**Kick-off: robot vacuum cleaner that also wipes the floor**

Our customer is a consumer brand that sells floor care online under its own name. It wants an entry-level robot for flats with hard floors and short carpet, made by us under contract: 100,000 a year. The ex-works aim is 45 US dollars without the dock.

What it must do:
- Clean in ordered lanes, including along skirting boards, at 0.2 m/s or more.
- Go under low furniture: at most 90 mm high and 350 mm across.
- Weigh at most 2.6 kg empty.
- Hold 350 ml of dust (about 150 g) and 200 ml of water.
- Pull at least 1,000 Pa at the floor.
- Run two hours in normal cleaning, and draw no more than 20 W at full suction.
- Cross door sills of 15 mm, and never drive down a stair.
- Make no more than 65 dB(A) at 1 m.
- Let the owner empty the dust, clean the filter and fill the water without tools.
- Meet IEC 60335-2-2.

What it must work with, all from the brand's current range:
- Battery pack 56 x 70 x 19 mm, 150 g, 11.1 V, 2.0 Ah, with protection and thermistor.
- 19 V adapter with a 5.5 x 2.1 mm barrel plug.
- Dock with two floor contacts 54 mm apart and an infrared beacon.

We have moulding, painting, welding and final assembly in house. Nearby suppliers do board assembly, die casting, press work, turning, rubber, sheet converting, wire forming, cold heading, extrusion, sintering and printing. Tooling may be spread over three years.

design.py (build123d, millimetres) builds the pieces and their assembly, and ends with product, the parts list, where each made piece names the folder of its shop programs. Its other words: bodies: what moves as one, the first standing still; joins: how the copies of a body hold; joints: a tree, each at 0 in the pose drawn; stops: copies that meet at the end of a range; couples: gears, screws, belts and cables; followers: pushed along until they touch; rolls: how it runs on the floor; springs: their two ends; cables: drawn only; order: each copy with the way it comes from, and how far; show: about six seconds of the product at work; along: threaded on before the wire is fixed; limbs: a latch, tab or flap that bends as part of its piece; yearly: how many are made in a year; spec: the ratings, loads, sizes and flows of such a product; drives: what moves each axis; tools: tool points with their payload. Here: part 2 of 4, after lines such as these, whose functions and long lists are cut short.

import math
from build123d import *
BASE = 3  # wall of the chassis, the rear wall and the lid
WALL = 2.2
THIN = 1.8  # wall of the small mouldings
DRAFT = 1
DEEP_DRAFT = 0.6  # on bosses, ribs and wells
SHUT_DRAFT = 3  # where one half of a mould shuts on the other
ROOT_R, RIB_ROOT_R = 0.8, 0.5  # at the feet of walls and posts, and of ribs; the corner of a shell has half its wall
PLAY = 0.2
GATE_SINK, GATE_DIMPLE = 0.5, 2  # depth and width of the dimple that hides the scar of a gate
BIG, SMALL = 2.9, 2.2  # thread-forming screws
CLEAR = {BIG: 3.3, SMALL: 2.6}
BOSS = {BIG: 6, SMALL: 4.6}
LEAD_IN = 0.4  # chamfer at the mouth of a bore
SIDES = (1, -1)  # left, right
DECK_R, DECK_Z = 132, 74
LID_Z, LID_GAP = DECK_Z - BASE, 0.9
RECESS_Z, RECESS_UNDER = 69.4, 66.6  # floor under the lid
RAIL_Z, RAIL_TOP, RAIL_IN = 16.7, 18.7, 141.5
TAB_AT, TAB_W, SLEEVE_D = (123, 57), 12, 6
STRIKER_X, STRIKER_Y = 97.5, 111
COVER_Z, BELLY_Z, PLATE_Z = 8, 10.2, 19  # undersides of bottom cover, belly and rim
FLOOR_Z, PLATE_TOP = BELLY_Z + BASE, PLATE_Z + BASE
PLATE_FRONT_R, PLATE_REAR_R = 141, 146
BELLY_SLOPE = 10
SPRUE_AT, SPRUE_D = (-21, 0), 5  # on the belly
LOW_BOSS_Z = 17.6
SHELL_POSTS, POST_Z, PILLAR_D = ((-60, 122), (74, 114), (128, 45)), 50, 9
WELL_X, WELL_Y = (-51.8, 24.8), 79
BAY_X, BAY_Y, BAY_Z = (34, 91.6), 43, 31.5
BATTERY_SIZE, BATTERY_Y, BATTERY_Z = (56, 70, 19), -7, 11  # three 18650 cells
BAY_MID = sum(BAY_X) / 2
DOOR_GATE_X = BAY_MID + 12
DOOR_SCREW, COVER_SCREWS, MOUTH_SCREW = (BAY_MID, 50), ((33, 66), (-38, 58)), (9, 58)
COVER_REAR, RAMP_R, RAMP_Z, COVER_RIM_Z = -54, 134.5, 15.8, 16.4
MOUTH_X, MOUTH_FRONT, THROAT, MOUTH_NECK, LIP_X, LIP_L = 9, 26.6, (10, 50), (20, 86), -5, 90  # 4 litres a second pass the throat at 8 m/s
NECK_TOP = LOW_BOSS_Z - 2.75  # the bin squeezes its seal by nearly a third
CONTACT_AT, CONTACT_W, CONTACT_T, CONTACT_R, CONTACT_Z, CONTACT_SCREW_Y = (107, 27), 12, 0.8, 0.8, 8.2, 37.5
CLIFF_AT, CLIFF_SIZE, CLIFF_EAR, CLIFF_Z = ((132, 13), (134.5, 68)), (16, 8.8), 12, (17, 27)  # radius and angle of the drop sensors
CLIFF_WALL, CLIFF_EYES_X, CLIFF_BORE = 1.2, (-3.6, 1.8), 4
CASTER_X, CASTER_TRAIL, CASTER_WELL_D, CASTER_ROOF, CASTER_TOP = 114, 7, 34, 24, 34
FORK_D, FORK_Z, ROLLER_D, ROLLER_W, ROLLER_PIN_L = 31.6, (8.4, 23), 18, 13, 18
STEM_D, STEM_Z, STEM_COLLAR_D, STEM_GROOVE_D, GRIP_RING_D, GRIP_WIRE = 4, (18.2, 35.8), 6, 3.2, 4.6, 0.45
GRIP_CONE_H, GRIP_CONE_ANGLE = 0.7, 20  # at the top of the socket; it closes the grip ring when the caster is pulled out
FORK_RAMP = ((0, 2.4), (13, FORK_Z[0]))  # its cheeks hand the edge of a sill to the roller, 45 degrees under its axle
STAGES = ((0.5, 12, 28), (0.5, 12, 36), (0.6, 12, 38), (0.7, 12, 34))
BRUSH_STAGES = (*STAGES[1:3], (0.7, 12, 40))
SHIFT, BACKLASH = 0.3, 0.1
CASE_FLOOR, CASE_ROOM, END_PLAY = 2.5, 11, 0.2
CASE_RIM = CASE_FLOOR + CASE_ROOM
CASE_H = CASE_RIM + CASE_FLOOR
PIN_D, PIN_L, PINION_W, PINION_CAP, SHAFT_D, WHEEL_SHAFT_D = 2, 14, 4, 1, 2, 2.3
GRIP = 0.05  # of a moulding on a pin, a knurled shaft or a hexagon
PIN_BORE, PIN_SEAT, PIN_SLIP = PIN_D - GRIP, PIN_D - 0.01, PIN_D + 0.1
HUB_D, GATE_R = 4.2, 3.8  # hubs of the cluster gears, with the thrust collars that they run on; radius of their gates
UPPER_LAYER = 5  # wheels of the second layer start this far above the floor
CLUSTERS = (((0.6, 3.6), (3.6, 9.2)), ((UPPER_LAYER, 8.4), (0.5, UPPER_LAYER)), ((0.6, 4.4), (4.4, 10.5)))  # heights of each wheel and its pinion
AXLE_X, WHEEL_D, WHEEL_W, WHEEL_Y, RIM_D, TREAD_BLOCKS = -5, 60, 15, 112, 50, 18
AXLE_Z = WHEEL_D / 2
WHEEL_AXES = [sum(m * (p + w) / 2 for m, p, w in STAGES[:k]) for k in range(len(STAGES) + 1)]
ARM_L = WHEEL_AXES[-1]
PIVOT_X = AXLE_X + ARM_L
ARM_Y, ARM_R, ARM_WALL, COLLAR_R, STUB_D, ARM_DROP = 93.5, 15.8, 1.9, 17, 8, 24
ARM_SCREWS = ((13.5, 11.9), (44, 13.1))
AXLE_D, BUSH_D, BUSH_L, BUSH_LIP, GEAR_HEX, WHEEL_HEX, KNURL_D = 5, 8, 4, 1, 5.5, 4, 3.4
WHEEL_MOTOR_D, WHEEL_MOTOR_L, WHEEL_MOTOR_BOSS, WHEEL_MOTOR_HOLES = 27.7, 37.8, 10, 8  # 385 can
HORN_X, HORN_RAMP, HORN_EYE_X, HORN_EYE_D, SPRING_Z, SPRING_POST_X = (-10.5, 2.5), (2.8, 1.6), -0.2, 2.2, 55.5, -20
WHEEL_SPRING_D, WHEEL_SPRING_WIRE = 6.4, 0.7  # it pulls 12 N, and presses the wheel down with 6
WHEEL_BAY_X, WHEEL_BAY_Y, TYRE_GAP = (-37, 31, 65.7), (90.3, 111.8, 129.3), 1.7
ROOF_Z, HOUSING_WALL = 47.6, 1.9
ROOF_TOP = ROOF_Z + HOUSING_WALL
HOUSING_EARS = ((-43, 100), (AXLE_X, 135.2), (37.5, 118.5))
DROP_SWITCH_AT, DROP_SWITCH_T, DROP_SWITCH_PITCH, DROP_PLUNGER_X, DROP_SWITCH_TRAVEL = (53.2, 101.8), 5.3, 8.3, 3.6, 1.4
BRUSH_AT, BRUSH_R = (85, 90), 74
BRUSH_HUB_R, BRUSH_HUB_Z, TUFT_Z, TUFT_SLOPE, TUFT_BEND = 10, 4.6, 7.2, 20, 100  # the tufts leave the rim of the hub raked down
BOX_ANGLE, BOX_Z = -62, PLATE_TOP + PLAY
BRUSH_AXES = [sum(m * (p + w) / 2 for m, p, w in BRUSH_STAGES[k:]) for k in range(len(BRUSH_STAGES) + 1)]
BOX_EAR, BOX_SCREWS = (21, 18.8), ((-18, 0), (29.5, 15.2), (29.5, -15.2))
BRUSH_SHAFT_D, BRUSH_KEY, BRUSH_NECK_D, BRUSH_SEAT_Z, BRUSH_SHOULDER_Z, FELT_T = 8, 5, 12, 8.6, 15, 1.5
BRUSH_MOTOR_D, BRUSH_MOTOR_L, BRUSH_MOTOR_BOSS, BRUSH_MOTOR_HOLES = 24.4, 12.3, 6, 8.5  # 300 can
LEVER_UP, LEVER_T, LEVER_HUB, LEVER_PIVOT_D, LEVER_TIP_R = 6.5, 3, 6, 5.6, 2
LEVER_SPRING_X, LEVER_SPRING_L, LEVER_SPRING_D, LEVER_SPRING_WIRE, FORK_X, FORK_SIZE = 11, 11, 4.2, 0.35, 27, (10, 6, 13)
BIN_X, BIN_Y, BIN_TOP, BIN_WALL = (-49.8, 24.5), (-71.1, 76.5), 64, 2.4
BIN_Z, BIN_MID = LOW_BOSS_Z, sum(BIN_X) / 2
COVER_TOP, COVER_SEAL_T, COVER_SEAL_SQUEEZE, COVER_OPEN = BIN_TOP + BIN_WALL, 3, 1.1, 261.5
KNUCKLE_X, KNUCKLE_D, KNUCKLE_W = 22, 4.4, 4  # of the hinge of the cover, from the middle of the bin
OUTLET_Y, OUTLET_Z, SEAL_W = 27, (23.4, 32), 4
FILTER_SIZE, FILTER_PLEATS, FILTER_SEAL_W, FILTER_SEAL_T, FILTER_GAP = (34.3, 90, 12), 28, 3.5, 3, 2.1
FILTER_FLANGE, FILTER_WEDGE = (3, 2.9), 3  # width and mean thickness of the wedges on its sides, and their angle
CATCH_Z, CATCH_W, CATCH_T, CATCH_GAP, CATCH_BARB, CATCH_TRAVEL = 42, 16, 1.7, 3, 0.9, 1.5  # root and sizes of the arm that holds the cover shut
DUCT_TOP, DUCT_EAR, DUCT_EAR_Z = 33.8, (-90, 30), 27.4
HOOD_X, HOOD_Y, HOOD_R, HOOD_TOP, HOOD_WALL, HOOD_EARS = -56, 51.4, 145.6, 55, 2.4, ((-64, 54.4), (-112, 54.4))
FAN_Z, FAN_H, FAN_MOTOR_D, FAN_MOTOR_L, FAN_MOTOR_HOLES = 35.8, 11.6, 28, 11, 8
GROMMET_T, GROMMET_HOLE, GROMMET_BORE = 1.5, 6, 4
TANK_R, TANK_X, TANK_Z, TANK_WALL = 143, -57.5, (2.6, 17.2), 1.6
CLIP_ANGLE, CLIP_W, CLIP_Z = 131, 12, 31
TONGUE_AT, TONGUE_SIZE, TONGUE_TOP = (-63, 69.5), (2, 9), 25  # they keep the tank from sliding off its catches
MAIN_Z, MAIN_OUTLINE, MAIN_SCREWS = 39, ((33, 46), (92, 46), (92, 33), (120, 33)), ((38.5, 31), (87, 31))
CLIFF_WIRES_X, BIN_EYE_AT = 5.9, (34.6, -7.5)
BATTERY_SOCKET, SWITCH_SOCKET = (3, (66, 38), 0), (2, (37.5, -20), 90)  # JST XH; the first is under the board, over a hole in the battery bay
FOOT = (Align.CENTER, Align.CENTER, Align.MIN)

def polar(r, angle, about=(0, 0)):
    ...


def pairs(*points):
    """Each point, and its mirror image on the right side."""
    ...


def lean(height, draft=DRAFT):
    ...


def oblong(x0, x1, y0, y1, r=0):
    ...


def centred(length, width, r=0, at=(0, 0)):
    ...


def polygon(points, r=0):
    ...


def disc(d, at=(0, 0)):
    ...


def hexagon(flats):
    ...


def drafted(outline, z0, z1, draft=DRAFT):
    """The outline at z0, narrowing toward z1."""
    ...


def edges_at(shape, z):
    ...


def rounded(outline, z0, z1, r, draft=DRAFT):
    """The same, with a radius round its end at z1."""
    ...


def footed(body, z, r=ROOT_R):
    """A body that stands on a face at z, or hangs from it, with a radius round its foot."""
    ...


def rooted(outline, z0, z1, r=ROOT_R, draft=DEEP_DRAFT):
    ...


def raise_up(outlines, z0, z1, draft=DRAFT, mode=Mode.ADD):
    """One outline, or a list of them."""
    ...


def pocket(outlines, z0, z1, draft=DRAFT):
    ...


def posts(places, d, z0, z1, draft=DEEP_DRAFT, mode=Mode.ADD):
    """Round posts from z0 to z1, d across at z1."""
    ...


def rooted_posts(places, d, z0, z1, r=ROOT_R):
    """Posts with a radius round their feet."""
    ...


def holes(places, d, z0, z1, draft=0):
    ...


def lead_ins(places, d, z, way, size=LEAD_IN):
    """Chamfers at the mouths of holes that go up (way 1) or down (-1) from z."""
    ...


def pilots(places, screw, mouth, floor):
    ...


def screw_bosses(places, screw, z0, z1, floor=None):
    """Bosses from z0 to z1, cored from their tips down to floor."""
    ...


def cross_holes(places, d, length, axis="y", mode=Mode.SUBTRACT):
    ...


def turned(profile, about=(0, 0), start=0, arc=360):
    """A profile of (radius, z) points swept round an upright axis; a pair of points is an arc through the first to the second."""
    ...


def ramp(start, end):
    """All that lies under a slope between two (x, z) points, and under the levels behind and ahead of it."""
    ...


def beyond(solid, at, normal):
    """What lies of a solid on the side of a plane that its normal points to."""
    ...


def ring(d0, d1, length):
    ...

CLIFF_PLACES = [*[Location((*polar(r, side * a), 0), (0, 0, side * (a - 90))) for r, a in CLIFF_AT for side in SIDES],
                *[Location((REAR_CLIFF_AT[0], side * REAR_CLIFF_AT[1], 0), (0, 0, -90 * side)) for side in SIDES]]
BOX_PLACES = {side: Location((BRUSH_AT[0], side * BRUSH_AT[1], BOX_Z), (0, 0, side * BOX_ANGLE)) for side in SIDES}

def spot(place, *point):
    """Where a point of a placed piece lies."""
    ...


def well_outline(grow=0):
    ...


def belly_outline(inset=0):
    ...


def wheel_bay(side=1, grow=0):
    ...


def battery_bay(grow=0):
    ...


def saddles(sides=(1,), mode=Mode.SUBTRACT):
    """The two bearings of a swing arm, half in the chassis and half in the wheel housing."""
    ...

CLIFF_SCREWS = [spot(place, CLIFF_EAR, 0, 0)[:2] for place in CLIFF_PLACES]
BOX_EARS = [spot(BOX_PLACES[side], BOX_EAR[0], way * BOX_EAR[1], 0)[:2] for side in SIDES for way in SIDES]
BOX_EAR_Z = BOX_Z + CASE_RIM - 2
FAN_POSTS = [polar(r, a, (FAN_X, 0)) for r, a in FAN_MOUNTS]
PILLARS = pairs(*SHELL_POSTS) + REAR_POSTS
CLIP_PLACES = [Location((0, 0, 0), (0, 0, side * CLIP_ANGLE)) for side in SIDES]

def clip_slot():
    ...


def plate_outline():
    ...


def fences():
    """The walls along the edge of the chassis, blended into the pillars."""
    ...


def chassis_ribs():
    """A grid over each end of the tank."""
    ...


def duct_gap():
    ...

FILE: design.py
def make_chassis():
    well_top, bay_top = RECESS_UNDER - PLAY, BAY_Z + WALL
    from_under, inner_ears = pairs(DOOR_SCREW, *COVER_SCREWS, MOUTH_SCREW), sorted(BOX_EARS)[:2]
    well, *wheel_bays = (rooted(well_outline(BASE + PLAY), FLOOR_Z, well_top),
                         *[rooted(wheel_bay(side, HOUSING_WALL + 0.3), FLOOR_Z, AXLE_Z, ROOT_R, DRAFT) for side in SIDES])
    bay, caster_well = [dome.fillet(1.5 * WALL, dome.edges().group_by(Axis.Z)[-1]) for dome in (
        rooted(battery_bay(WALL), FLOOR_Z, bay_top, ROOT_R, DRAFT), rooted(disc(CASTER_WELL_D + 2 * WALL, (CASTER_X, 0)), FLOOR_Z, CASTER_ROOF + WALL, ROOT_R, DRAFT))]
    with BuildPart() as chassis:
        raise_up(plate_outline(), PLATE_Z, PLATE_TOP, 0)
        add(rooted(belly_outline(), PLATE_Z, BELLY_Z, ROOT_R, BELLY_SLOPE))
        add([rooted(wheel_bay(side, HOUSING_WALL + 0.6), PLATE_Z, BELLY_Z, ROOT_R, DRAFT) for side in SIDES])
        add(rooted(disc(CASTER_WELL_D + 2 * WALL + 1.1, (CASTER_X, 0)), PLATE_Z, BELLY_Z, ROOT_R, DRAFT))
        add([footed(beyond(wall, (0, 0, PLATE_TOP), (0, 0, 1)), PLATE_TOP) for wall in (well, caster_well, *wheel_bays)])
        hollow = rounded(belly_outline(2.3 - lean(1, BELLY_SLOPE)), PLATE_TOP + 1, FLOOR_Z, BASE / 2, BELLY_SLOPE)
        add(hollow.cut(well, caster_well, *wheel_bays), mode=Mode.SUBTRACT)
        # bin well, open at the rear for the intake duct
        add(rounded(well_outline(lean(well_top - FLOOR_Z, DEEP_DRAFT)), well_top, FLOOR_Z, BASE / 2, DEEP_DRAFT), mode=Mode.SUBTRACT)
        pocket(duct_gap(), well_top, PLATE_TOP, DEEP_DRAFT)
        for x in (-38, 12):  # ribs that centre the bin; the deep ones on the right keep it from going in the wrong way round
            raise_up(centred(1.8, 3.6, 0, (x, WELL_Y - 1)), FLOOR_Z, BIN_Z + 12)
            key = drafted(oblong(x - 1.3, x + 1.3, -WELL_Y - 1.5, BIN_Y[0]), FLOOR_Z, well_top, DEEP_DRAFT)
            add(beyond(key, (x, -WELL_Y, well_top - 1), (0, -1, -1)))
        wedge = [(0, FLOOR_Z), (2.1, FLOOR_Z), (1.75, OUTLET_Z[1]), (0.4, BIN_TOP), (0, BIN_TOP)]  # these push it against its outlet seal
        add([turned(wedge, at) for at in pairs((WELL_X[1] + 1, 50))])
        pocket(centred(10, 11, 0, (WELL_X[1], BIN_EYE_AT[1])), well_top, MAIN_Z, DEEP_DRAFT)  # the full-bin sensor looks through here
        pocket([centred(MOUTH_NECK[0] + 2 * PLAY, MOUTH_NECK[1] + 2 * PLAY, 3, (MOUTH_X, 0)),
                *[centred(CONTACT_W + 1, CONTACT_W + 1, 0, at) for at in pairs(CONTACT_AT)]], BELLY_Z, FLOOR_Z, DEEP_DRAFT)
        # battery bay and caster well
        add(bay)
        rooted_posts([(CASTER_X, 0)], STEM_D + 5, CASTER_ROOF + WALL, CASTER_TOP)
        add([rounded(battery_bay(), BELLY_Z, BAY_Z, WALL / 2), rounded(disc(CASTER_WELL_D + 0.1, (CASTER_X, 0)), BELLY_Z, CASTER_ROOF, WALL / 2)], mode=Mode.SUBTRACT)
        holes([(CASTER_X, 0)], STEM_D + PLAY, CASTER_TOP, CASTER_ROOF)
        holes([(CASTER_X, 0)], STEM_D + PLAY, CASTER_TOP, CASTER_TOP - GRIP_CONE_H, GRIP_CONE_ANGLE)
        lead_ins([(CASTER_X, 0)], STEM_D + PLAY, CASTER_ROOF, 1, 0.3)
        pocket(centred(13, 7.5, 1, BATTERY_SOCKET[1]), BAY_Z, bay_top, 0)
        screw_bosses(pairs(*MAIN_SCREWS), SMALL, bay_top, MAIN_Z, bay_top - 0.3)
        rooted_posts(pairs((CASTER_X - 4, 12)), 3.4, CASTER_ROOF + WALL, MAIN_Z)
        # wheel bays
        pocket([wheel_bay(side) for side in SIDES], AXLE_Z, BELLY_Z, DEEP_DRAFT)
        saddles(SIDES)
        screw_bosses(pairs(*HOUSING_EARS), BIG, PLATE_TOP, AXLE_Z)
        # pillars for the top shell and the rear wall, screwed from below
        add(fences())
        holes(PILLARS, 6, PLATE_Z, POST_Z - 2, DEEP_DRAFT)
        holes(PILLARS, BOSS[BIG] + 0.5, POST_Z + 1, POST_Z)
        holes(PILLARS, CLEAR[BIG], POST_Z, POST_Z - 2)
        # bosses for screws from below
        posts(from_under, BOSS[BIG], FLOOR_Z, LOW_BOSS_Z)
        pilots(from_under, BIG, BELLY_Z, LOW_BOSS_Z - 1)
        rooted_posts(pairs(TAB_AT), BOSS[BIG], PLATE_TOP, PLATE_Z + 11.4)
        pilots(pairs(TAB_AT), BIG, PLATE_Z, PLATE_Z + 9.8)
        # seats of the brush drives, the fan and the ducts
        holes(pairs(BRUSH_AT), BRUSH_NECK_D + 2 * PLAY, PLATE_TOP, PLATE_Z)
        posts(BOX_EARS, BOSS[BIG], PLATE_Z, BOX_EAR_Z)
        posts(inner_ears, BOSS[BIG] + 2 * lean(BOX_EAR_Z - PLATE_Z, DEEP_DRAFT), FLOOR_Z, PLATE_Z)
        pilots(BOX_EARS, BIG, BOX_EAR_Z, BOX_EAR_Z - 9)
        holes(inner_ears, 3, BELLY_Z, BOX_EAR_Z - 11, DRAFT)
        rooted_posts(FAN_POSTS, 7, PLATE_TOP, FAN_Z - GROMMET_T)
        posts(FAN_POSTS, GROMMET_BORE, FAN_Z - GROMMET_T, FAN_Z + 2 * GROMMET_T - PLAY, 0)
        pilots(FAN_POSTS, SMALL, FAN_Z + 2 * GROMMET_T, FAN_Z - 4.4)
        holes(FAN_POSTS, 3.4, PLATE_Z, FAN_Z - 6, DRAFT)
        screw_bosses(pairs(DUCT_EAR, *HOOD_EARS), SMALL, PLATE_TOP, DUCT_EAR_Z)
        # drop sensors, charging contacts, the catches of the tank and the ribs over it
        pocket([*[place * centred(CLIFF_SIZE[0] + 2 * PLAY, CLIFF_SIZE[1] + 2 * PLAY, 1) for place in CLIFF_PLACES],
                *[place * clip_slot() for place in CLIP_PLACES],
                *[centred(TONGUE_SIZE[0] + PLAY, TONGUE_SIZE[1] + 3 * PLAY, 0, at) for at in pairs(TONGUE_AT)]], PLATE_TOP + ROOT_R, PLATE_Z, 0)
        screw_bosses(CLIFF_SCREWS, SMALL, PLATE_TOP, CLIFF_Z[1] - 1.4, PLATE_Z)
        screw_bosses(pairs((CONTACT_AT[0], CONTACT_SCREW_Y)), SMALL, FLOOR_Z, LOW_BOSS_Z, BELLY_Z)
        raise_up([place * oblong(TANK_R + 0.4, TANK_R + 2.4, -CLIP_W / 2, CLIP_W / 2) for place in CLIP_PLACES], PLATE_TOP, CLIP_Z, DEEP_DRAFT)
        add(chassis_ribs())
    return chassis.part


def countersinks(places, z):
    """For countersunk screws that go in upward."""
    holes(places, CLEAR[BIG], z, z + WALL)
    with Locations(*[(x, y, z) for x, y in places]):
        Cone(2.85, CLEAR[BIG] / 2, 2.85 - CLEAR[BIG] / 2, align=FOOT, mode=Mode.SUBTRACT)


def door_outline(grow=0):
    return oblong(BAY_X[0] - 1.5 - grow, BAY_X[1] + 1.5 + grow, -DOOR_SCREW[1] - 5 - grow, DOOR_SCREW[1] + 5 + grow, 5 + grow)


def mouth_outline(grow=0):
    y = MOUTH_SCREW[1] + 6 + grow
    return oblong(LIP_X - 5 - grow, MOUTH_FRONT + grow, -y, y, 5 + grow)


def cover_room():
    return turned([(0, BELLY_Z), (RAMP_R - 0.8, BELLY_Z), (PLATE_FRONT_R - 2.1, COVER_RIM_Z), (0, COVER_RIM_Z)])


def make_bottom_cover():
    with BuildPart() as cover:  # its ramp lifts the nose over a sill
        add(turned([(0, COVER_Z), (RAMP_R, COVER_Z), (PLATE_FRONT_R, RAMP_Z), (PLATE_FRONT_R, COVER_RIM_Z), (0, COVER_RIM_Z)]))
        add(cover_room(), mode=Mode.SUBTRACT)
        split(bisect_by=Plane((COVER_REAR, 0, COVER_Z), z_dir=(1, 0, -lean(1))))
        for side in SIDES:
            pocket(polygon([(x, side * y) for x, y in ((-60, 89), (67, 89), (67, 113), (34.5, 113), (34.5, 150), (-60, 150))][::side]), COVER_RIM_Z, COVER_Z)
        pocket([door_outline(0.3), mouth_outline(0.3), *[centred(CONTACT_W + 1, CONTACT_W + 1, 0, at) for at in pairs(CONTACT_AT)]], COVER_Z, BELLY_Z, 0)
        # room for the scars of the gates of door, mouth and chassis
        pocket([centred(8, 2.4, 1, (DOOR_GATE_X, door_outline().bounding_box().max.Y)), centred(2.4, 8, 1, (MOUTH_FRONT, 0))], COVER_Z, BELLY_Z, 0)
        holes([SPRUE_AT], SPRUE_D + 4, BELLY_Z, BELLY_Z - GATE_SINK - PLAY, 45)
        holes([(CASTER_X, 0)], CASTER_WELL_D + 0.4, COVER_Z, BELLY_Z)
        holes(pairs(BRUSH_AT), 2 * BRUSH_HUB_R + 1, COVER_Z, COVER_RIM_Z, DRAFT)
        pocket([place * centred(CLIFF_SIZE[0] - 2, CLIFF_SIZE[1] - 2.4, 1, (0, -0.6)) for place in CLIFF_PLACES], COVER_RIM_Z, COVER_Z)
        countersinks(pairs(*COVER_SCREWS), COVER_Z)
        with BuildPart(mode=Mode.PRIVATE) as cups:  # the bumper's tabs slide on these, round their sleeves
            posts(pairs(TAB_AT), 9, COVER_Z, RAIL_Z - PLAY)
            add(cover_room(), mode=Mode.INTERSECT)
        add(cups.part)
        posts(pairs(TAB_AT), SLEEVE_D, COVER_RIM_Z, PLATE_Z, 0)
        holes(pairs(TAB_AT), 5.9, COVER_Z, COVER_RIM_Z - 1.4, DEEP_DRAFT)
        holes(pairs(TAB_AT), CLEAR[BIG], COVER_Z, PLATE_Z)
    return cover.part


def make_battery_door():
    with BuildPart() as door:
        raise_up(door_outline(), COVER_Z, BELLY_Z, 0)
        for y in (-30, BATTERY_Y, 16):  # ribs that carry the pack
            raise_up(centred(BATTERY_SIZE[0] - 4, 1.2, 0, (BAY_MID, y)), BELLY_Z, BATTERY_Z, 0)
        raise_up(centred(BATTERY_SIZE[0] + 0.6, 1.4, 0, (BAY_MID, BATTERY_Y + BATTERY_SIZE[1] / 2 + 1.1)), BELLY_Z, BELLY_Z + 5)
        countersinks(pairs(DOOR_SCREW), COVER_Z)
    return door.part


def funnel(wide, z0, narrow, z1, r):
    with BuildPart() as body:
        loft([Plane.XY.offset(z) * centred(*size, r, (MOUTH_X, 0)) for size, z in ((wide, z0), (narrow, z1))], ruled=True)
    return body.part


def make_suction_mouth():
    with BuildPart() as mouth:
        raise_up(mouth_outline(), COVER_Z, BELLY_Z, 0)
        add(funnel(MOUTH_NECK, BELLY_Z, [size + 2 * SEAL_W for size in THROAT], NECK_TOP, 2.8))
        add(funnel(MOUTH_NECK, COVER_Z, THROAT, NECK_TOP - 1, 2), mode=Mode.SUBTRACT)
        pocket(centred(*THROAT, 2, (MOUTH_X, 0)), NECK_TOP - 1, NECK_TOP, 0)
        for side in SIDES:  # cheeks that lead the air to the throat
            raise_up(oblong(LIP_X, MOUTH_FRONT - 6, side * (LIP_L / 2 + 2) - 0.8, side * (LIP_L / 2 + 2) + 0.8), COVER_Z, COVER_Z - 3)
        add(ramp((MOUTH_X, COVER_Z - 3), (MOUTH_FRONT - 7, COVER_Z)), mode=Mode.SUBTRACT)
        pocket(centred(4.2, LIP_L + 0.4, 0, (LIP_X, 0)), BELLY_Z, BELLY_Z - 1, 0)
        pocket(centred(1.4, LIP_L + 0.4, 0, (LIP_X, 0)), BELLY_Z, COVER_Z, 0)
        countersinks(pairs(MOUTH_SCREW), COVER_Z)
    return mouth.part


LIP_SECTION = [(-2, 0), (-2, -1), (-0.6, -1), (-0.6, -4), (-1.8, -9.6), (-1, -9.6), (0.6, -4), (0.6, -1), (2, -1), (2, 0)]


def make_scraper_lip():
    with BuildPart() as lip:
        with BuildSketch():
            Polygon(*LIP_SECTION, align=None)
        extrude(amount=LIP_L / 2, both=True)
    return lip.part


CONTACT_LEGS = (4, LOW_BOSS_Z + CONTACT_T - CONTACT_Z)
CONTACT_TAIL, CONTACT_END, CONTACT_HOLE = CONTACT_SCREW_Y - CONTACT_AT[1], 2.5, 2.4


def make_charging_contact():
    """The pad lies on z = 0, and its tall leg rises at +x to the screw."""
    half, t, (short, tall) = CONTACT_W / 2, CONTACT_T, CONTACT_LEGS
    with BuildPart() as contact:
        with BuildSketch(Plane.XZ) as section:
            Polygon((-half, short), (-half, 0), (half, 0), (half, tall - t), (CONTACT_TAIL + CONTACT_END, tall - t), (CONTACT_TAIL + CONTACT_END, tall), (half - t, tall),
                    (half - t, t), (t - half, t), (t - half, short), align=None)
            for corners, r in (([(-half, 0), (half, 0), (half - t, tall)], CONTACT_R + t), ([(t - half, t), (half - t, t), (half, tall - t)], CONTACT_R)):
                fillet([v for v in section.vertices() if any(math.dist((v.X, v.Y), c) < 0.01 for c in corners)], r)
        extrude(amount=half, both=True)
        holes([(CONTACT_TAIL, 0)], CONTACT_HOLE, tall, tall - t)
    return contact.part


def make_drop_sensor_lens():
    length, width = CLIFF_SIZE
    z0, z1 = CLIFF_Z
    with BuildPart() as lens:
        raise_up(centred(length, width, 1), z1, z0, DEEP_DRAFT)
        with BuildSketch(Plane.XY.offset(z1)):
            with Locations((CLIFF_EAR - 3, 0)):
                SlotOverall(12, 6)
            with Locations((CLIFF_EAR, 0)):
                Circle(CLEAR[SMALL] / 2, mode=Mode.SUBTRACT)
        extrude(amount=-1.4)
        pocket(centred(length - 2 * CLIFF_WALL, width - 2 * CLIFF_WALL, 0.5), z1, z0 + CLIFF_WALL, DEEP_DRAFT)
        pocket(cliff_divider(0.08), z0 + CLIFF_WALL, z0, 0)
    return lens.part


def cliff_divider(grow=0):
    return centred(1.2 + 2 * grow, CLIFF_SIZE[1] - 3 + 2 * grow, 0, (sum(CLIFF_EYES_X) / 2, 0))


def make_drop_sensor_baffle():
    """Two black tubes; the wall between them goes on through the lens, so that only light from the floor gets across."""
    (x0, x1), (z0, z1), half = CLIFF_EYES_X, CLIFF_Z, CLIFF_SIZE[1] / 2 - CLIFF_WALL - 0.1
    with BuildPart() as baffle:
        raise_up(oblong(x0 - half, x1 + half, -half, half, 2), z1 - 0.1, z0 + CLIFF_WALL, DEEP_DRAFT)
        raise_up(cliff_divider(), z0 + CLIFF_WALL, z0, 0)
        holes([(x0, 0), (x1, 0)], CLIFF_BORE, z1, z0 + CLIFF_WALL, DEEP_DRAFT)
        pocket([centred(2.2, 4.8, 0.3, (x, 0)) for x in CLIFF_EYES_X], z1, z1 - 0.7, 0)  # room for the solder
    return baffle.part


# ---------------------------------------------------------------- caster


def fork_opening():
    return drafted(oblong(-FORK_D, 3 - CASTER_TRAIL, -FORK_D, FORK_D), FORK_Z[0], FORK_Z[1] - THIN, SHUT_DRAFT)


def make_caster_fork():
    """About the swivel; the roller trails at -x, where the drum is open."""
    (skirt, top), skid, cheek = FORK_Z, FORK_RAMP[0][1], ROLLER_W / 2 + 0.5
    with BuildPart() as cheeks:
        for side in SIDES:
            raise_up(oblong(-CASTER_TRAIL - 5, FORK_D / 2, *sorted((side * (cheek - 0.1), side * (cheek + 2.2)))), top - THIN, skid, DEEP_DRAFT)
        Cylinder(FORK_D / 2 - 0.6, top, align=FOOT, mode=Mode.INTERSECT)
        add(ramp(*FORK_RAMP), mode=Mode.SUBTRACT)
    with BuildPart() as fork:
        posts([(0, 0)], FORK_D - 0.6, *FORK_Z, DRAFT)
        fillet(fork.edges().group_by(Axis.Z)[-1], 0.8)
        holes([(0, 0)], FORK_D - 3.6, skirt, top - THIN, DRAFT)
        add(fork_opening(), mode=Mode.SUBTRACT)
        add(cheeks.part)
        posts([(0, 0)], STEM_D + 3.6, top - THIN, STEM_Z[0], DRAFT)
        holes([(0, 0)], STEM_D - GRIP, top, STEM_Z[0])
        lead_ins([(0, 0)], STEM_D - GRIP, top, -1, 0.3)
        cross_holes([(-CASTER_TRAIL, 0, ROLLER_D / 2)], PIN_BORE, FORK_D + 2)
    return fork.part


STEM_GROOVE_Z = (CASTER_TOP + 0.1, CASTER_TOP + 0.1 + GRIP_WIRE + 0.2)


def stem_profile():
    r, collar, (z0, z1), seat = STEM_D / 2, STEM_COLLAR_D / 2, STEM_Z, FORK_Z[1]
    return [(0, z0), (r - 0.3, z0), (r, z0 + 0.3), (r, seat), (collar, seat), (collar, CASTER_ROOF), (r, CASTER_ROOF), (r, z1 - 0.5), (r - 0.4, z1), (0, z1)]


def make_caster_stem():
    """Knurled in the fork, greased in the chassis; the ring in its groove keeps it there until a hand pulls the caster out."""
    with BuildPart() as stem:
        add(turned(stem_profile()))
        with Locations((0, 0, STEM_GROOVE_Z[0])):
            add(ring(STEM_GROOVE_D, STEM_COLLAR_D, STEM_GROOVE_Z[1] - STEM_GROOVE_Z[0]), mode=Mode.SUBTRACT)
    return stem.part


def make_grip_ring():
    with BuildPart() as clip:
        with BuildSketch(Plane.XZ):
            with Locations(((GRIP_RING_D - GRIP_WIRE) / 2, 0)):
                Circle(GRIP_WIRE / 2)
        revolve(axis=Axis.Z, revolution_arc=280)
    return clip.part


def make_caster_roller():
    r, half = ROLLER_D / 2, ROLLER_W / 2
    with BuildPart() as roller:
        add(turned([(PIN_D / 2 + 0.1, -half), (2.6, -half), (2.7, -1), (r - 2.6, -1), (r - 2.5, -half + 0.3), (r - 1.2, -half + 0.3), ((r, 0), (r - 1.2, half - 0.3)),
                    (r - 2.5, half - 0.3), (r - 2.6, 1), (2.7, 1), (2.6, half), (PIN_D / 2 + 0.1, half)]))
    return roller.part


# ---------------------------------------------------------------- gears


def gear_outline(module, teeth, is_pinion):
    """Involute teeth of 20 degrees; a pinion has a tooth on the x axis, a wheel a gap."""
    shift, pressure = SHIFT if is_pinion else -SHIFT, math.radians(20)
    pitch_r = module * teeth / 2
    base_r, tip_r, root_r = pitch_r * math.cos(pressure), pitch_r + module * (1 + shift), pitch_r - module * (1.25 - shift)
    involute = lambda r: math.tan(a := math.acos(min(base_r / r, 1))) - a
    half = (module * (math.pi / 2 + 2 * shift * math.tan(pressure)) - BACKLASH / 2) / (2 * pitch_r) + involute(pitch_r)
    low = max(base_r, root_r)
    radii = (root_r, (2 * low + 3 * tip_r) / 5 - 0.15 * (tip_r - low), tip_r)
    flanks = [[polar(r, (k + 0.5 * (not is_pinion)) * 360 / teeth + way * math.degrees(half - involute(r))) for r in radii[::-way]]
              for k in range(teeth) for way in (-1, 1)]
    with BuildSketch() as outline:
        with BuildLine():
            add([Edge.make_three_point_arc(*flank) for flank in flanks])
            add([Edge.make_line(flank[-1], following[0]) for flank, following in zip(flanks, flanks[1:] + flanks[:1])])
        make_face()
    return outline.sketch


def pinion_of(stage):
    return gear_outline(stage[0], stage[1], True)


def wheel_of(stage):
    return gear_outline(stage[0], stage[2], False)


def root_d(stage):
    return stage[0] * (stage[2] - 2.5 - 2 * SHIFT)


def capped_pinion(shaft_d):
    """It is pressed on until the shaft meets its cap."""
    with BuildPart() as pinion:
        extrude(pinion_of(STAGES[0]), PINION_W)
        posts([(0, 0)], 4.6, PINION_W, PINION_W + PINION_CAP, 0)
        holes([(0, 0)], shaft_d - GRIP, 0, PINION_W)
        lead_ins([(0, 0)], shaft_d - GRIP, 0, 1, 0.3)
    return pinion.part


def make_motor_pinion():
    return capped_pinion(SHAFT_D)


def make_wheel_pinion():
    return capped_pinion(WHEEL_SHAFT_D)


def hub_ends(stage):
    """The hub of a cluster gear ends flush with its wheel."""
    wheel_z, pinion_z = CLUSTERS[stage]
    return (wheel_z[0], CASE_ROOM - END_PLAY) if pinion_z > wheel_z else (END_PLAY, wheel_z[1])


def gear_gate(stage):
    """Height of the free face of the wheel, in which the gate lies, and the way that it looks."""
    wheel_z, pinion_z = CLUSTERS[stage]
    return (wheel_z[0], -1) if pinion_z > wheel_z else (wheel_z[1], 1)


def cluster(stage):
    """The wheel of one stage and the pinion of the next, standing on the floor of the case."""
    wheel_z, pinion_z = CLUSTERS[stage]
    with BuildPart() as gear:
        raise_up(wheel_of(STAGES[stage]), *wheel_z, 0)
        raise_up(pinion_of(STAGES[stage + 1]), *pinion_z, 0)
        posts([(0, 0)], HUB_D, *hub_ends(stage), 0)
        holes([(0, 0)], PIN_D + 0.1, 0, CASE_ROOM)
        lead_ins([(0, 0)], PIN_D + 0.1, hub_ends(stage)[0], 1, 0.3)
        face, way = gear_gate(stage)
        holes([(GATE_R, 0)], GATE_DIMPLE, face, face - way * GATE_SINK, 20)
    return gear.part


def make_first_gear():
    return cluster(0)


def make_second_gear():
    return cluster(1)


def make_third_gear():
    return cluster(2)


def output_wheel(stage, hub_d):
    """A wide wheel, cored from both sides down to a web."""
    z0, z1 = UPPER_LAYER, CASE_ROOM - 0.6
    with BuildPart() as wheel:
        raise_up(wheel_of(stage), z0, z1, 0)
        holes([(0, 0)], root_d(stage) - 3.6, z0, z0 + 1.6)
        holes([(0, 0)], root_d(stage) - 3.6, z1, z1 - 1.6)
        posts([(0, 0)], hub_d, z0, CASE_ROOM - END_PLAY, 0)
    return wheel.part


def make_axle_gear():
    with BuildPart() as gear:
        add(output_wheel(STAGES[3], GEAR_HEX + 4.9))
        pocket(hexagon(GEAR_HEX - GRIP), UPPER_LAYER, CASE_ROOM, 0)
        pocket(hexagon(GEAR_HEX - GRIP + 2 * LEAD_IN), UPPER_LAYER, UPPER_LAYER + LEAD_IN, 45)
    return gear.part


def make_brush_gear():
    """With its shaft, which ends in the square for the brush."""
    floor = BOX_Z + CASE_FLOOR
    shoulder, seat = BRUSH_SHOULDER_Z - floor, BRUSH_SEAT_Z - floor
    with BuildPart() as gear:
        add(output_wheel(BRUSH_STAGES[2], BRUSH_SHAFT_D + 1.6))
        posts([(0, 0)], BRUSH_SHAFT_D + 1.4, UPPER_LAYER, END_PLAY)
        posts([(0, 0)], BRUSH_SHAFT_D - 0.2, END_PLAY, shoulder)
        posts([(0, 0)], BRUSH_SHAFT_D - 1, CASE_ROOM - END_PLAY, CASE_ROOM + 1.3, 0)
        raise_up(centred(BRUSH_KEY, BRUSH_KEY, 0.5), shoulder, seat, DEEP_DRAFT)
        holes([(0, 0)], 4, CASE_ROOM + 1.3, shoulder + 1.6, DEEP_DRAFT)
        pilots([(0, 0)], SMALL, seat, shoulder - 0.4)
    return gear.part


# ---------------------------------------------------------------- wheel modules
# An arm's pieces lie about the motor's axis: x toward the axle, z outboard.


def arm_outline(r):
    with BuildSketch() as outline:
        with Locations((ARM_L / 2, 0)):
            SlotCenterToCenter(ARM_L, 2 * r)
    return outline.sketch


def pin_seats(xs, z0, way):
    """The pins are pressed lightly into a case (way -1), and its cover slips over their other ends; collars keep the wheels and their gates off both."""
    d = PIN_SEAT if way < 0 else PIN_SLIP
    for stage, x in enumerate(xs, len(CLUSTERS) - len(xs)):
        mouth = CASE_FLOOR + hub_ends(stage)[way > 0] + way * END_PLAY
        if gear_gate(stage)[1] == way:
            posts([(x, 0)], HUB_D, z0, mouth, DRAFT)
        holes([(x, 0)], d, mouth, z0 + way * ((PIN_L - CASE_ROOM) / 2 + 0.1 * (way > 0)))
        lead_ins([(x, 0)], d, mouth, way, 0.3)


def bush_seat(z0, way):
    """The bush is shut in between a lip and what turns on the axle."""
    holes([(ARM_L, 0)], BUSH_D - 0.08, z0, z0 + way * BUSH_L)
    holes([(ARM_L, 0)], BUSH_D - 2 * BUSH_LIP, z0, z0 + way * (BUSH_L + BUSH_LIP))
    holes([(ARM_L, 0)], BUSH_D - 0.08, z0, z0 + way * 1.1, 20)  # lead-in


HORN_TOP = SPRING_Z - AXLE_Z + 2.5


def make_left_gear_case():
    sleeve, (run, rise) = WHEEL_BAY_Y[0] - ARM_Y, HORN_RAMP
    with BuildPart() as case:
        raise_up(oblong(*HORN_X, ARM_R - 5, HORN_TOP, 1.5), 0, CASE_FLOOR, 0)
        split(bisect_by=Plane((HORN_X[0], 0, CASE_FLOOR - rise), z_dir=(rise, 0, -run)))  # the drop switch runs off this ramp when the wheel hangs free
        holes([(HORN_EYE_X, SPRING_Z - AXLE_Z)], HORN_EYE_D, 0, CASE_FLOOR)  # eye for the spring's hook
        raise_up(arm_outline(ARM_R), 0, CASE_RIM, DEEP_DRAFT)
        add(rounded(disc(2 * COLLAR_R), 0, sleeve + 0.3, RIB_ROOT_R, 0))
        posts([(0, 0)], 2 * ARM_R - 0.1, sleeve + 0.3, sleeve - 3.5, DRAFT)
        rooted_posts([(ARM_L, 0)], BUSH_D + 4.6, 0, CASE_FLOOR - BUSH_L - BUSH_LIP)
        add(rounded(arm_outline(ARM_R - ARM_WALL), CASE_RIM, CASE_FLOOR, ARM_WALL / 2, DEEP_DRAFT), mode=Mode.SUBTRACT)
        add(rounded(disc(WHEEL_MOTOR_D + 0.2 + 2 * lean(3.5 - sleeve)), sleeve - 3.5, 0, ROOT_R), mode=Mode.SUBTRACT)
        holes([(0, 0)], WHEEL_MOTOR_BOSS + 0.1, 0, CASE_FLOOR)
        lead_ins([(0, 0)], WHEEL_MOTOR_BOSS + 0.1, 0, 1)
        holes(pairs((0, WHEEL_MOTOR_HOLES)), 2.8, 0, CASE_FLOOR)
        bush_seat(CASE_FLOOR, -1)
        pin_seats(WHEEL_AXES[1:4], CASE_FLOOR, -1)
        rooted_posts(pairs(*ARM_SCREWS), BOSS[SMALL], CASE_FLOOR, CASE_RIM, RIB_ROOT_R)
        pilots(pairs(*ARM_SCREWS), SMALL, CASE_RIM, CASE_FLOOR)
    return case.part


def make_right_gear_case():
    with BuildPart() as case:
        add(mirror(make_left_gear_case(), Plane.XZ, mode=Mode.PRIVATE))
    return case.part


def make_gear_cover():
    shoulder = WHEEL_BAY_Y[1] - ARM_Y - 0.3
    with BuildPart() as cover:
        raise_up(arm_outline(ARM_R - 2), CASE_RIM, CASE_RIM - 1)  # the step that sets it in the case
        pocket(arm_outline(ARM_R - 3), CASE_RIM - 1, CASE_RIM)
        holes(pairs(*ARM_SCREWS), BOSS[SMALL] + 1.4, CASE_RIM - 1, CASE_RIM, DRAFT)
        raise_up(arm_outline(ARM_R - 0.1), CASE_H, CASE_RIM)
        posts([(ARM_L, 0)], BUSH_D + 4.6, CASE_H, CASE_RIM + BUSH_L + BUSH_LIP)
        posts([(0, 0)], STUB_D + 3, CASE_H, shoulder)
        posts([(0, 0)], STUB_D - 0.1, shoulder, shoulder + 3.5)
        holes([(0, 0)], STUB_D - 3.6, shoulder + 3.5, CASE_H - 0.5, DEEP_DRAFT)
        bush_seat(CASE_RIM, 1)
        pin_seats(WHEEL_AXES[1:4], CASE_RIM, 1)
        holes(pairs(*ARM_SCREWS), CLEAR[SMALL], CASE_H, CASE_RIM)
    return cover.part


WHEEL_IN = WHEEL_Y - ARM_Y
HUB_Z, HUB_GRIP, KNURL_L = CASE_RIM + BUSH_L + BUSH_LIP + 0.4, 7, 4

AXLE_STEPS = ((AXLE_D - 0.05, CASE_FLOOR - BUSH_L, CASE_FLOOR + END_PLAY), (GEAR_HEX + 1.5, CASE_FLOOR + END_PLAY, CASE_FLOOR + UPPER_LAYER),
              (GEAR_HEX + 0.9, CASE_FLOOR + UPPER_LAYER, CASE_RIM - END_PLAY), (AXLE_D - 0.05, CASE_RIM - END_PLAY, HUB_Z), (WHEEL_HEX + 0.7, HUB_Z, HUB_Z + HUB_GRIP),
              (KNURL_D, HUB_Z + HUB_GRIP, HUB_Z + HUB_GRIP + KNURL_L))
AXLE_SEATS = [(flats, z0, z1) for flats, (_, z0, z1) in zip((GEAR_HEX, WHEEL_HEX), AXLE_STEPS[2::2])]


def axle_profile():
    points = [(d / 2, z) for d, z0, z1 in AXLE_STEPS for z in (z0, z1)]
    (r0, z0), (r1, z1) = points[0], points[-1]
    return [(0, z0), (r0 - 0.4, z0), (r0, z0 + 0.4), *points[1:-1], (r1, z1 - 0.5), (r1 - 0.5, z1), (0, z1)]


def make_wheel_axle():
    with BuildPart() as axle:  # the hexagons carry the torque, and the knurled tip keeps the wheel on
        add(turned(axle_profile()))
        for flats, z0, z1 in AXLE_SEATS:
            with BuildSketch(Plane.XY.offset(z0)):
                Circle(flats)
                add(hexagon(flats), mode=Mode.SUBTRACT)
            extrude(amount=z1 - z0, mode=Mode.SUBTRACT)
    return axle.part


def rim_face():
    """The hub's rim in section, with the bead that keys the tyre."""
    r, half = RIM_D / 2, WHEEL_W / 2
    return [(r - 0.15, -half), (r, -1), (r + 1, -1), (r + 1, 1), (r, 1), (r - 0.15, half)]


def make_wheel_hub():
    """About the middle of the tread."""
    r, half, boss, rib_end = RIM_D / 2, WHEEL_W / 2, HUB_Z - WHEEL_IN - WHEEL_W / 2, -2.5
    with BuildPart() as hub:
        add(turned([(0, boss), (4.4, boss), (4.55, half - WALL), (r - WALL - 0.2, half - WALL), (r - WALL, -half), *rim_face(), (r - 4, half), (r - 4.6, half - 0.6), (7, half - 0.6), (6.4, half), (0, half)]))
        fillet(edges_at(hub.part, half - WALL), WALL / 2)
        raise_up([Rot(0, 0, 60 * k + 30) * oblong(3.8, r - 1.5, -0.7, 0.7) for k in range(6)], half - WALL, rib_end)
        fillet(hub.edges(Select.NEW).filter_by(lambda edge: edge.center().Z > rib_end + 0.1), RIB_ROOT_R)
        pocket(hexagon(WHEEL_HEX + 0.15), boss, boss + HUB_GRIP, DEEP_DRAFT)
        pocket(hexagon(WHEEL_HEX + 0.1 + 2 * LEAD_IN), boss, boss + LEAD_IN, 45)
        holes([(0, 0)], KNURL_D - GRIP, boss, half - 2)
        lead_ins([(0, 0)], KNURL_D - GRIP, boss + HUB_GRIP, 1, 0.25)
    return hub.part


def make_tyre():
    r, half, pitch = WHEEL_D / 2, WHEEL_W / 2, 360 / TREAD_BLOCKS
    with BuildPart() as tyre:
        add(turned([*rim_face(), (r - 0.9, half), (r - 0.15, half - 0.8), (r, 1), (r, -1), (r - 0.15, 0.8 - half), (r - 0.9, -half)]))
        grooves = [drafted(Rot(0, 0, (k + 0.25 * side) * pitch) * oblong(r - 1.7, r + 1, -2, 2), side * half, side * 1, 2) for k in range(TREAD_BLOCKS) for side in SIDES]
        add(grooves, mode=Mode.SUBTRACT)
    return tyre.part


HORN_Y = ARM_Y + CASE_FLOOR / 2


def horn_edge(z, drop):
    """Where the horn's rear edge crosses a height when the arm has dropped."""
    return PIVOT_X - HORN_X[1] / math.cos(math.radians(drop)) - lean(z - AXLE_Z, drop)


def wheel_arch(grow):
    (x0, x1, _), (_, y1, y2) = WHEEL_BAY_X, WHEEL_BAY_Y
    r, y, shoulder = WHEEL_D / 2 + TYRE_GAP + grow, y2 + grow, 1.9 + 0.6 * grow
    crown = turned([(0, 0), (r, 0), (r, y - shoulder), (r - shoulder, y), (0, y)])
    with BuildPart() as arch:
        raise_up(oblong(x0 - grow + 0.4, x1 + grow - 0.3, y1 - 1.8 - grow, y - 0.3, 1.5 + grow / 2), AXLE_Z, DECK_Z, DEEP_DRAFT)
        add(Location((AXLE_X, 0, AXLE_Z), (-90, 0, 90)) * crown, mode=Mode.INTERSECT)
        fillet(arch.edges().filter_by(lambda edge: edge.center().Z > ROOF_Z).sort_by(Axis.Y)[0], ROOT_R)
    return arch.part


def make_left_wheel_housing():
    with BuildPart() as housing:
        raise_up(wheel_bay(1, HOUSING_WALL), AXLE_Z, ROOF_TOP)
        add(wheel_arch(HOUSING_WALL))
        fillet(edges_at(housing.part, ROOF_TOP).filter_by(lambda edge: edge in housing.edges(Select.NEW)).sort_by(Axis.Y)[:3], ROOT_R)
        with BuildSketch(Plane.XY.offset(AXLE_Z)):
            for (x, y), turn in zip(HOUSING_EARS, (0, -90, 180)):
                with Locations(Location((x, y), turn), ):
                    with Locations((1.2, 0)):
                        SlotOverall(9.8, 7.4)
        extrude(amount=WALL)
        add(rounded(wheel_bay(), AXLE_Z, ROOF_Z, HOUSING_WALL / 2), mode=Mode.SUBTRACT)
        add(wheel_arch(0), mode=Mode.SUBTRACT)
        holes(HOUSING_EARS, CLEAR[BIG], AXLE_Z, AXLE_Z + WALL)
        saddles()
        raise_up(centred(3, 2, 0, (AXLE_X + 3, ARM_Y + 1)), ROOF_Z, AXLE_Z + ARM_R, 0)  # upper stop of the arm
        pocket(oblong(horn_edge(ROOF_TOP, ARM_DROP), PIVOT_X - HORN_X[0] + 0.5, ARM_Y - 0.6, ARM_Y + CASE_FLOOR + 0.6), ROOF_Z, ROOF_TOP, 0)
        raise_up(oblong(SPRING_POST_X + 1.5, SPRING_POST_X + 12, HORN_Y - 0.7, HORN_Y + 0.7), ROOF_TOP, SPRING_Z - WHEEL_SPRING_D / 2 - 1, 0)  # it braces the spring's post
        rooted_posts([(SPRING_POST_X, HORN_Y)], BOSS[SMALL], ROOF_TOP, SPRING_Z + 1.5)
        pilots([(SPRING_POST_X, HORN_Y)], SMALL, SPRING_Z + 1.5, ROOF_TOP - 0.6)
        holes([(DROP_SWITCH_AT[0] + way * DROP_SWITCH_PITCH / 2, DROP_SWITCH_AT[1]) for way in SIDES], 2.7, ROOF_Z, ROOF_TOP)
        raise_up([centred(6, 1.6, 0, (x, WHEEL_BAY_Y[0] - 0.4)) for x in (-10, 20)], ROOF_TOP, SPRING_Z + 4)  # they keep the leads off the spring
    return housing.part


def make_right_wheel_housing():
    with BuildPart() as housing:
        add(mirror(make_left_wheel_housing(), Plane.XZ, mode=Mode.PRIVATE))
    return housing.part


WHEEL_SPRING_ENDS = (SPRING_POST_X - BOSS[SMALL] / 2 - WHEEL_SPRING_WIRE, PIVOT_X - HORN_EYE_X - HORN_EYE_D / 2 + WHEEL_SPRING_WIRE)
WHEEL_SPRING_L = WHEEL_SPRING_ENDS[1] - WHEEL_SPRING_ENDS[0]  # over its hooks, which bear behind the post and in the horn's eye


def make_wheel_spring():
    return ring(WHEEL_SPRING_D - 2 * WHEEL_SPRING_WIRE, WHEEL_SPRING_D, WHEEL_SPRING_L)


# ---------------------------------------------------------------- side brushes and bumper levers
# A brush drive's pieces lie about the brush's shaft, with x toward the motor.

BRUSH_MOTOR_X = BRUSH_AXES[0]


def box_outline(grow=0):
    big, small = 15 + grow, 11.2 + grow
    slant = math.degrees(math.acos((big - small) / BRUSH_MOTOR_X))
    a, b = polar(big, slant), polar(small, slant, (BRUSH_MOTOR_X, 0))
    with BuildSketch() as outline:
        with BuildLine():
            ThreePointArc(a, (-big, 0), pairs(a)[1])
            Line(pairs(a)[1], pairs(b)[1])
            ThreePointArc(pairs(b)[1], (BRUSH_MOTOR_X + small, 0), b)
            Line(b, a)
        make_face()
    return outline.sketch


def make_brush_case():
    with BuildPart() as case:
        raise_up(box_outline(THIN + 0.1), CASE_RIM, 0, DEEP_DRAFT)
        posts(BOX_SCREWS, BOSS[SMALL], CASE_RIM, 0)
        with BuildSketch(Plane.XY.offset(CASE_RIM)):
            with Locations(*pairs((BOX_EAR[0], BOX_EAR[1] - 1.5))):
                SlotOverall(9.8, 6.8, rotation=90)
        extrude(amount=-2)
        posts([(0, 0)], BRUSH_NECK_D - 0.1, 0, BRUSH_SHOULDER_Z + FELT_T - BOX_Z)
        add(rounded(box_outline(0.1), CASE_RIM, CASE_FLOOR, THIN / 2, DEEP_DRAFT), mode=Mode.SUBTRACT)
        holes([(0, 0)], BRUSH_SHAFT_D + 0.1, CASE_FLOOR, BRUSH_SHOULDER_Z + FELT_T - BOX_Z, DEEP_DRAFT)
        lead_ins([(0, 0)], BRUSH_SHAFT_D + 0.2, CASE_FLOOR, -1, 0.25)
        holes(pairs(BOX_EAR), CLEAR[BIG], CASE_RIM, CASE_RIM - 2)
        pilots(BOX_SCREWS, SMALL, CASE_RIM, 3)
        pin_seats(BRUSH_AXES[1:3], CASE_FLOOR, -1)
    return case.part


LEVER_Z = CASE_H + LEVER_UP
SEAT_Y = LEVER_T / 2 + LEVER_SPRING_L


def make_brush_lid():
    length, width, _ = FORK_SIZE
    with BuildPart() as lid:
        raise_up(box_outline(), CASE_RIM, CASE_RIM - 0.5, 0)  # the step that sets it in the case
        pocket(box_outline(-1), CASE_RIM, CASE_RIM - 0.5, 0)
        holes(pairs((BRUSH_MOTOR_X, BRUSH_MOTOR_HOLES)), 7, CASE_RIM, CASE_RIM - 0.5)
        raise_up(box_outline(THIN + 0.1), CASE_RIM, CASE_H, 0)
        posts(BOX_SCREWS, BOSS[SMALL] + 0.4, CASE_RIM, CASE_H, 0)
        posts([(0, 0)], LEVER_PIVOT_D + 2.4, CASE_H, LEVER_Z - LEVER_HUB / 2 - 0.1)
        posts([(0, 0)], LEVER_PIVOT_D - 0.1, CASE_H, LEVER_Z + LEVER_HUB / 2 + PLAY)
        pilots([(0, 0)], SMALL, LEVER_Z + LEVER_HUB / 2 + PLAY, CASE_H + 2)
        holes([(0, 0)], BRUSH_SHAFT_D - 0.75, CASE_RIM, CASE_RIM + 1.8)
        lead_ins([(0, 0)], BRUSH_SHAFT_D - 0.75, CASE_RIM, 1, 0.3)
        for side in SIDES:  # a seat for the lever's spring on either hand
            raise_up(centred(LEVER_SPRING_D + 3.4, 4.4, 0, (LEVER_SPRING_X, side * (SEAT_Y - 0.6))), CASE_H, LEVER_Z + 1.9, DEEP_DRAFT)
            pocket(centred(LEVER_SPRING_D + 0.4, 4, 0, (LEVER_SPRING_X, side * (SEAT_Y - 1.95))), LEVER_Z + 1.9, LEVER_Z - LEVER_SPRING_D / 2 - 0.1, DEEP_DRAFT)
            pocket(centred(LEVER_SPRING_D - 0.6, 3, 0, (LEVER_SPRING_X, side * (SEAT_Y - 2.6))), LEVER_Z, CASE_H)
        raise_up(centred(length + 2.4, width + 2.8, 0.5, (FORK_X - 0.6, 0)), CASE_H, CASE_H + 3, 0)
        pocket(centred(length + 0.1, width + 0.1, 0, (FORK_X - 0.6, 0)), CASE_H + 3, CASE_H, 0)
        holes([(BRUSH_MOTOR_X, 0)], BRUSH_MOTOR_BOSS + 0.1, CASE_H, CASE_RIM)
        lead_ins([(BRUSH_MOTOR_X, 0)], BRUSH_MOTOR_BOSS + 0.1, CASE_H, -1)
        holes(pairs((BRUSH_MOTOR_X, BRUSH_MOTOR_HOLES)), 2.2, CASE_H, CASE_RIM)
        holes(BOX_SCREWS, CLEAR[SMALL], CASE_H, CASE_RIM)
        pin_seats(BRUSH_AXES[1:3], CASE_RIM, 1)
    return lid.part


LEVER_TIP = spot(BOX_PLACES[1].inverse(), STRIKER_X - LEVER_TIP_R, STRIKER_Y, 0)[:2]


def make_bumper_lever():
    """The same lever serves on the right, turned over."""
    with BuildPart() as lever:
        with BuildSketch():
            SlotCenterPoint((LEVER_TIP[0] / 2, LEVER_TIP[1] / 2), LEVER_TIP, 2 * LEVER_TIP_R)
            add(oblong(0, FORK_X, -LEVER_T / 2, LEVER_T / 2))  # its end shades the infrared beam, so the acetal is filled with carbon black
        extrude(amount=LEVER_T / 2, both=True)
        Cylinder(LEVER_PIVOT_D / 2 + 1.8, LEVER_HUB)
        Cylinder(LEVER_PIVOT_D / 2 + 0.15, LEVER_HUB, mode=Mode.SUBTRACT)
        cross_holes([(LEVER_SPRING_X, LEVER_T / 2 + 1, 0)], 2.6, 3, mode=Mode.ADD)
    return lever.part


def make_lever_spring():
    return ring(LEVER_SPRING_D - 2 * LEVER_SPRING_WIRE, LEVER_SPRING_D, LEVER_SPRING_L)


TUFT_PLACES = [Rot(0, 0, 120 * k) * Pos(BRUSH_HUB_R, 0, TUFT_Z) for k in range(3)]
TUFT_T, TUFT_W, TUFT_GRIP = 1.2, (3, 8.5), 5.6
BRUSH_GATE = (-4.6, 0)  # under the hub, between two tufts


def make_bristle_tuft(free=False):
    """About where it leaves the hub. Free, it is straight and ends 15 under the floor, which bends it as drawn."""
    reach, (root, tip), strands, fall = BRUSH_R - BRUSH_HUB_R, TUFT_W, 5, TUFT_Z - TUFT_T / 2
    start, knee = polar(-TUFT_GRIP, -TUFT_SLOPE), (fall / lean(1, TUFT_SLOPE), -fall)
    with BuildPart() as tuft:
        with BuildSketch(Plane.XZ):
            with BuildLine():
                if free:
                    Line(start, polar(reach + 1, -TUFT_SLOPE))
                else:
                    FilletPolyline(start, knee, (reach, -fall), radius=TUFT_BEND)
            trace(line_width=TUFT_T)
        extrude(amount=tip, both=True)
        with BuildSketch():
            Polygon((-2 * TUFT_GRIP, -root / 2), (4, -root / 2), (reach + 1, -tip / 2), (reach + 1, tip / 2), (4, root / 2), (-2 * TUFT_GRIP, root / 2), align=None)
            for k in range(1, strands):
                across = k / strands - 0.5
                Polygon((0.6 * reach, across * (root + tip) * 0.46), (reach + 2, across * tip - 0.2), (reach + 2, across * tip + 0.2), align=None, mode=Mode.SUBTRACT)
        extrude(amount=reach, both=True, mode=Mode.INTERSECT)
    return tuft.part


def make_brush_hub():
    r, rim, foot, seat = BRUSH_NECK_D / 2, BRUSH_HUB_R, BRUSH_HUB_Z, BRUSH_SEAT_Z - 2
    lip = TUFT_Z + THIN
    slope = lambda radius: (radius, lip + lean(rim - radius, TUFT_SLOPE))
    with BuildPart() as sockets:
        raise_up([Rot(0, 0, 120 * k) * oblong(0, rim, -TUFT_W[0] / 2 - 1.2, TUFT_W[0] / 2 + 1.2) for k in range(3)], seat, BRUSH_SHOULDER_Z)
        add(turned([(r - 1, seat), (rim - 2, seat), slope(rim - 0.5), slope(r - 1)]), mode=Mode.INTERSECT)
    with BuildPart() as hub:  # a bowl whose chamfer rides over sills and rugs
        add(turned([(2.5, foot), (rim - 3.4, foot), (rim, TUFT_Z), slope(rim - 0.05), slope(rim - 1.4), (rim - 1.5, TUFT_Z + 1.3), (rim - 3, TUFT_Z), (r - 0.3, TUFT_Z),
                    (r - 0.5, BRUSH_SHOULDER_Z), (1.3, BRUSH_SHOULDER_Z), (1.3, seat), (2.5, seat)]))
        add(sockets.part)
        pocket(centred(BRUSH_KEY + 0.15, BRUSH_KEY + 0.15, 0.4), BRUSH_SHOULDER_Z, BRUSH_SEAT_Z, DEEP_DRAFT)
        pocket(centred(BRUSH_KEY + 0.1 + 2 * LEAD_IN, BRUSH_KEY + 0.1 + 2 * LEAD_IN, 0.8), BRUSH_SHOULDER_Z, BRUSH_SHOULDER_Z - LEAD_IN, 45)
        holes([BRUSH_GATE], GATE_DIMPLE, foot, foot + GATE_SINK, 20)
        add([place * make_bristle_tuft(free=True) for place in TUFT_PLACES], mode=Mode.SUBTRACT)
    return hub.part


def make_felt_washer():
    return ring(BRUSH_SHAFT_D, BRUSH_SHAFT_D + 6.2, FELT_T)


# ---------------------------------------------------------------- dust bin


def bin_outline(grow=0):
    return oblong(BIN_X[0] - grow, BIN_X[1] + grow, BIN_Y[0] - grow, BIN_Y[1] + grow, max(5.5 + grow, 1))


def rear_face(x_top):
    """On a face that leans with the bin's rear wall: z points forward, x down."""
    return Plane((x_top, 0, BIN_TOP), x_dir=(lean(1), 0, -1), z_dir=(1, 0, lean(1))).location


FILTER_PLACE = rear_face(BIN_X[0] + BIN_WALL) * Pos(BIN_TOP - BIN_Z - BIN_WALL - FILTER_SIZE[0] / 2, 0, FILTER_GAP)
FILTER_WEDGE_FACE = Plane((0, 0, FILTER_FLANGE[1]), z_dir=(lean(1, FILTER_WEDGE), 0, 1))
CATCH_Y = BIN_Y[0] - CATCH_GAP  # the inner face of the arm
CATCH_HEAD_Z = (COVER_TOP + 0.1, LID_Z - 0.7)
LUG_X = KNUCKLE_X + KNUCKLE_W + PLAY / 2


def bin_outlet():
    return Plane.YZ.offset(BIN_X[0] + 4) * drafted(centred(2 * OUTLET_Y, OUTLET_Z[1] - OUTLET_Z[0], 2, (0, sum(OUTLET_Z) / 2)), 0, -60, 0)


def catch_block():
    """The arm, its root and the gap behind it, up to the rim."""
    faces = drafted(oblong(BIN_MID - CATCH_W, BIN_MID + CATCH_W, CATCH_Y - CATCH_T, BIN_Y[0] + 1.5), BIN_TOP, CATCH_Z - 2.5, DEEP_DRAFT)
    return faces & drafted(centred(CATCH_W, 2 * CATCH_W, 0, (BIN_MID, CATCH_Y)), BIN_TOP, CATCH_Z - 3, SHUT_DRAFT)


def catch_prism(inner, top):
    return drafted(oblong(BIN_MID - CATCH_W / 2, BIN_MID + CATCH_W / 2, CATCH_Y - 6, inner), BIN_TOP, top, SHUT_DRAFT)
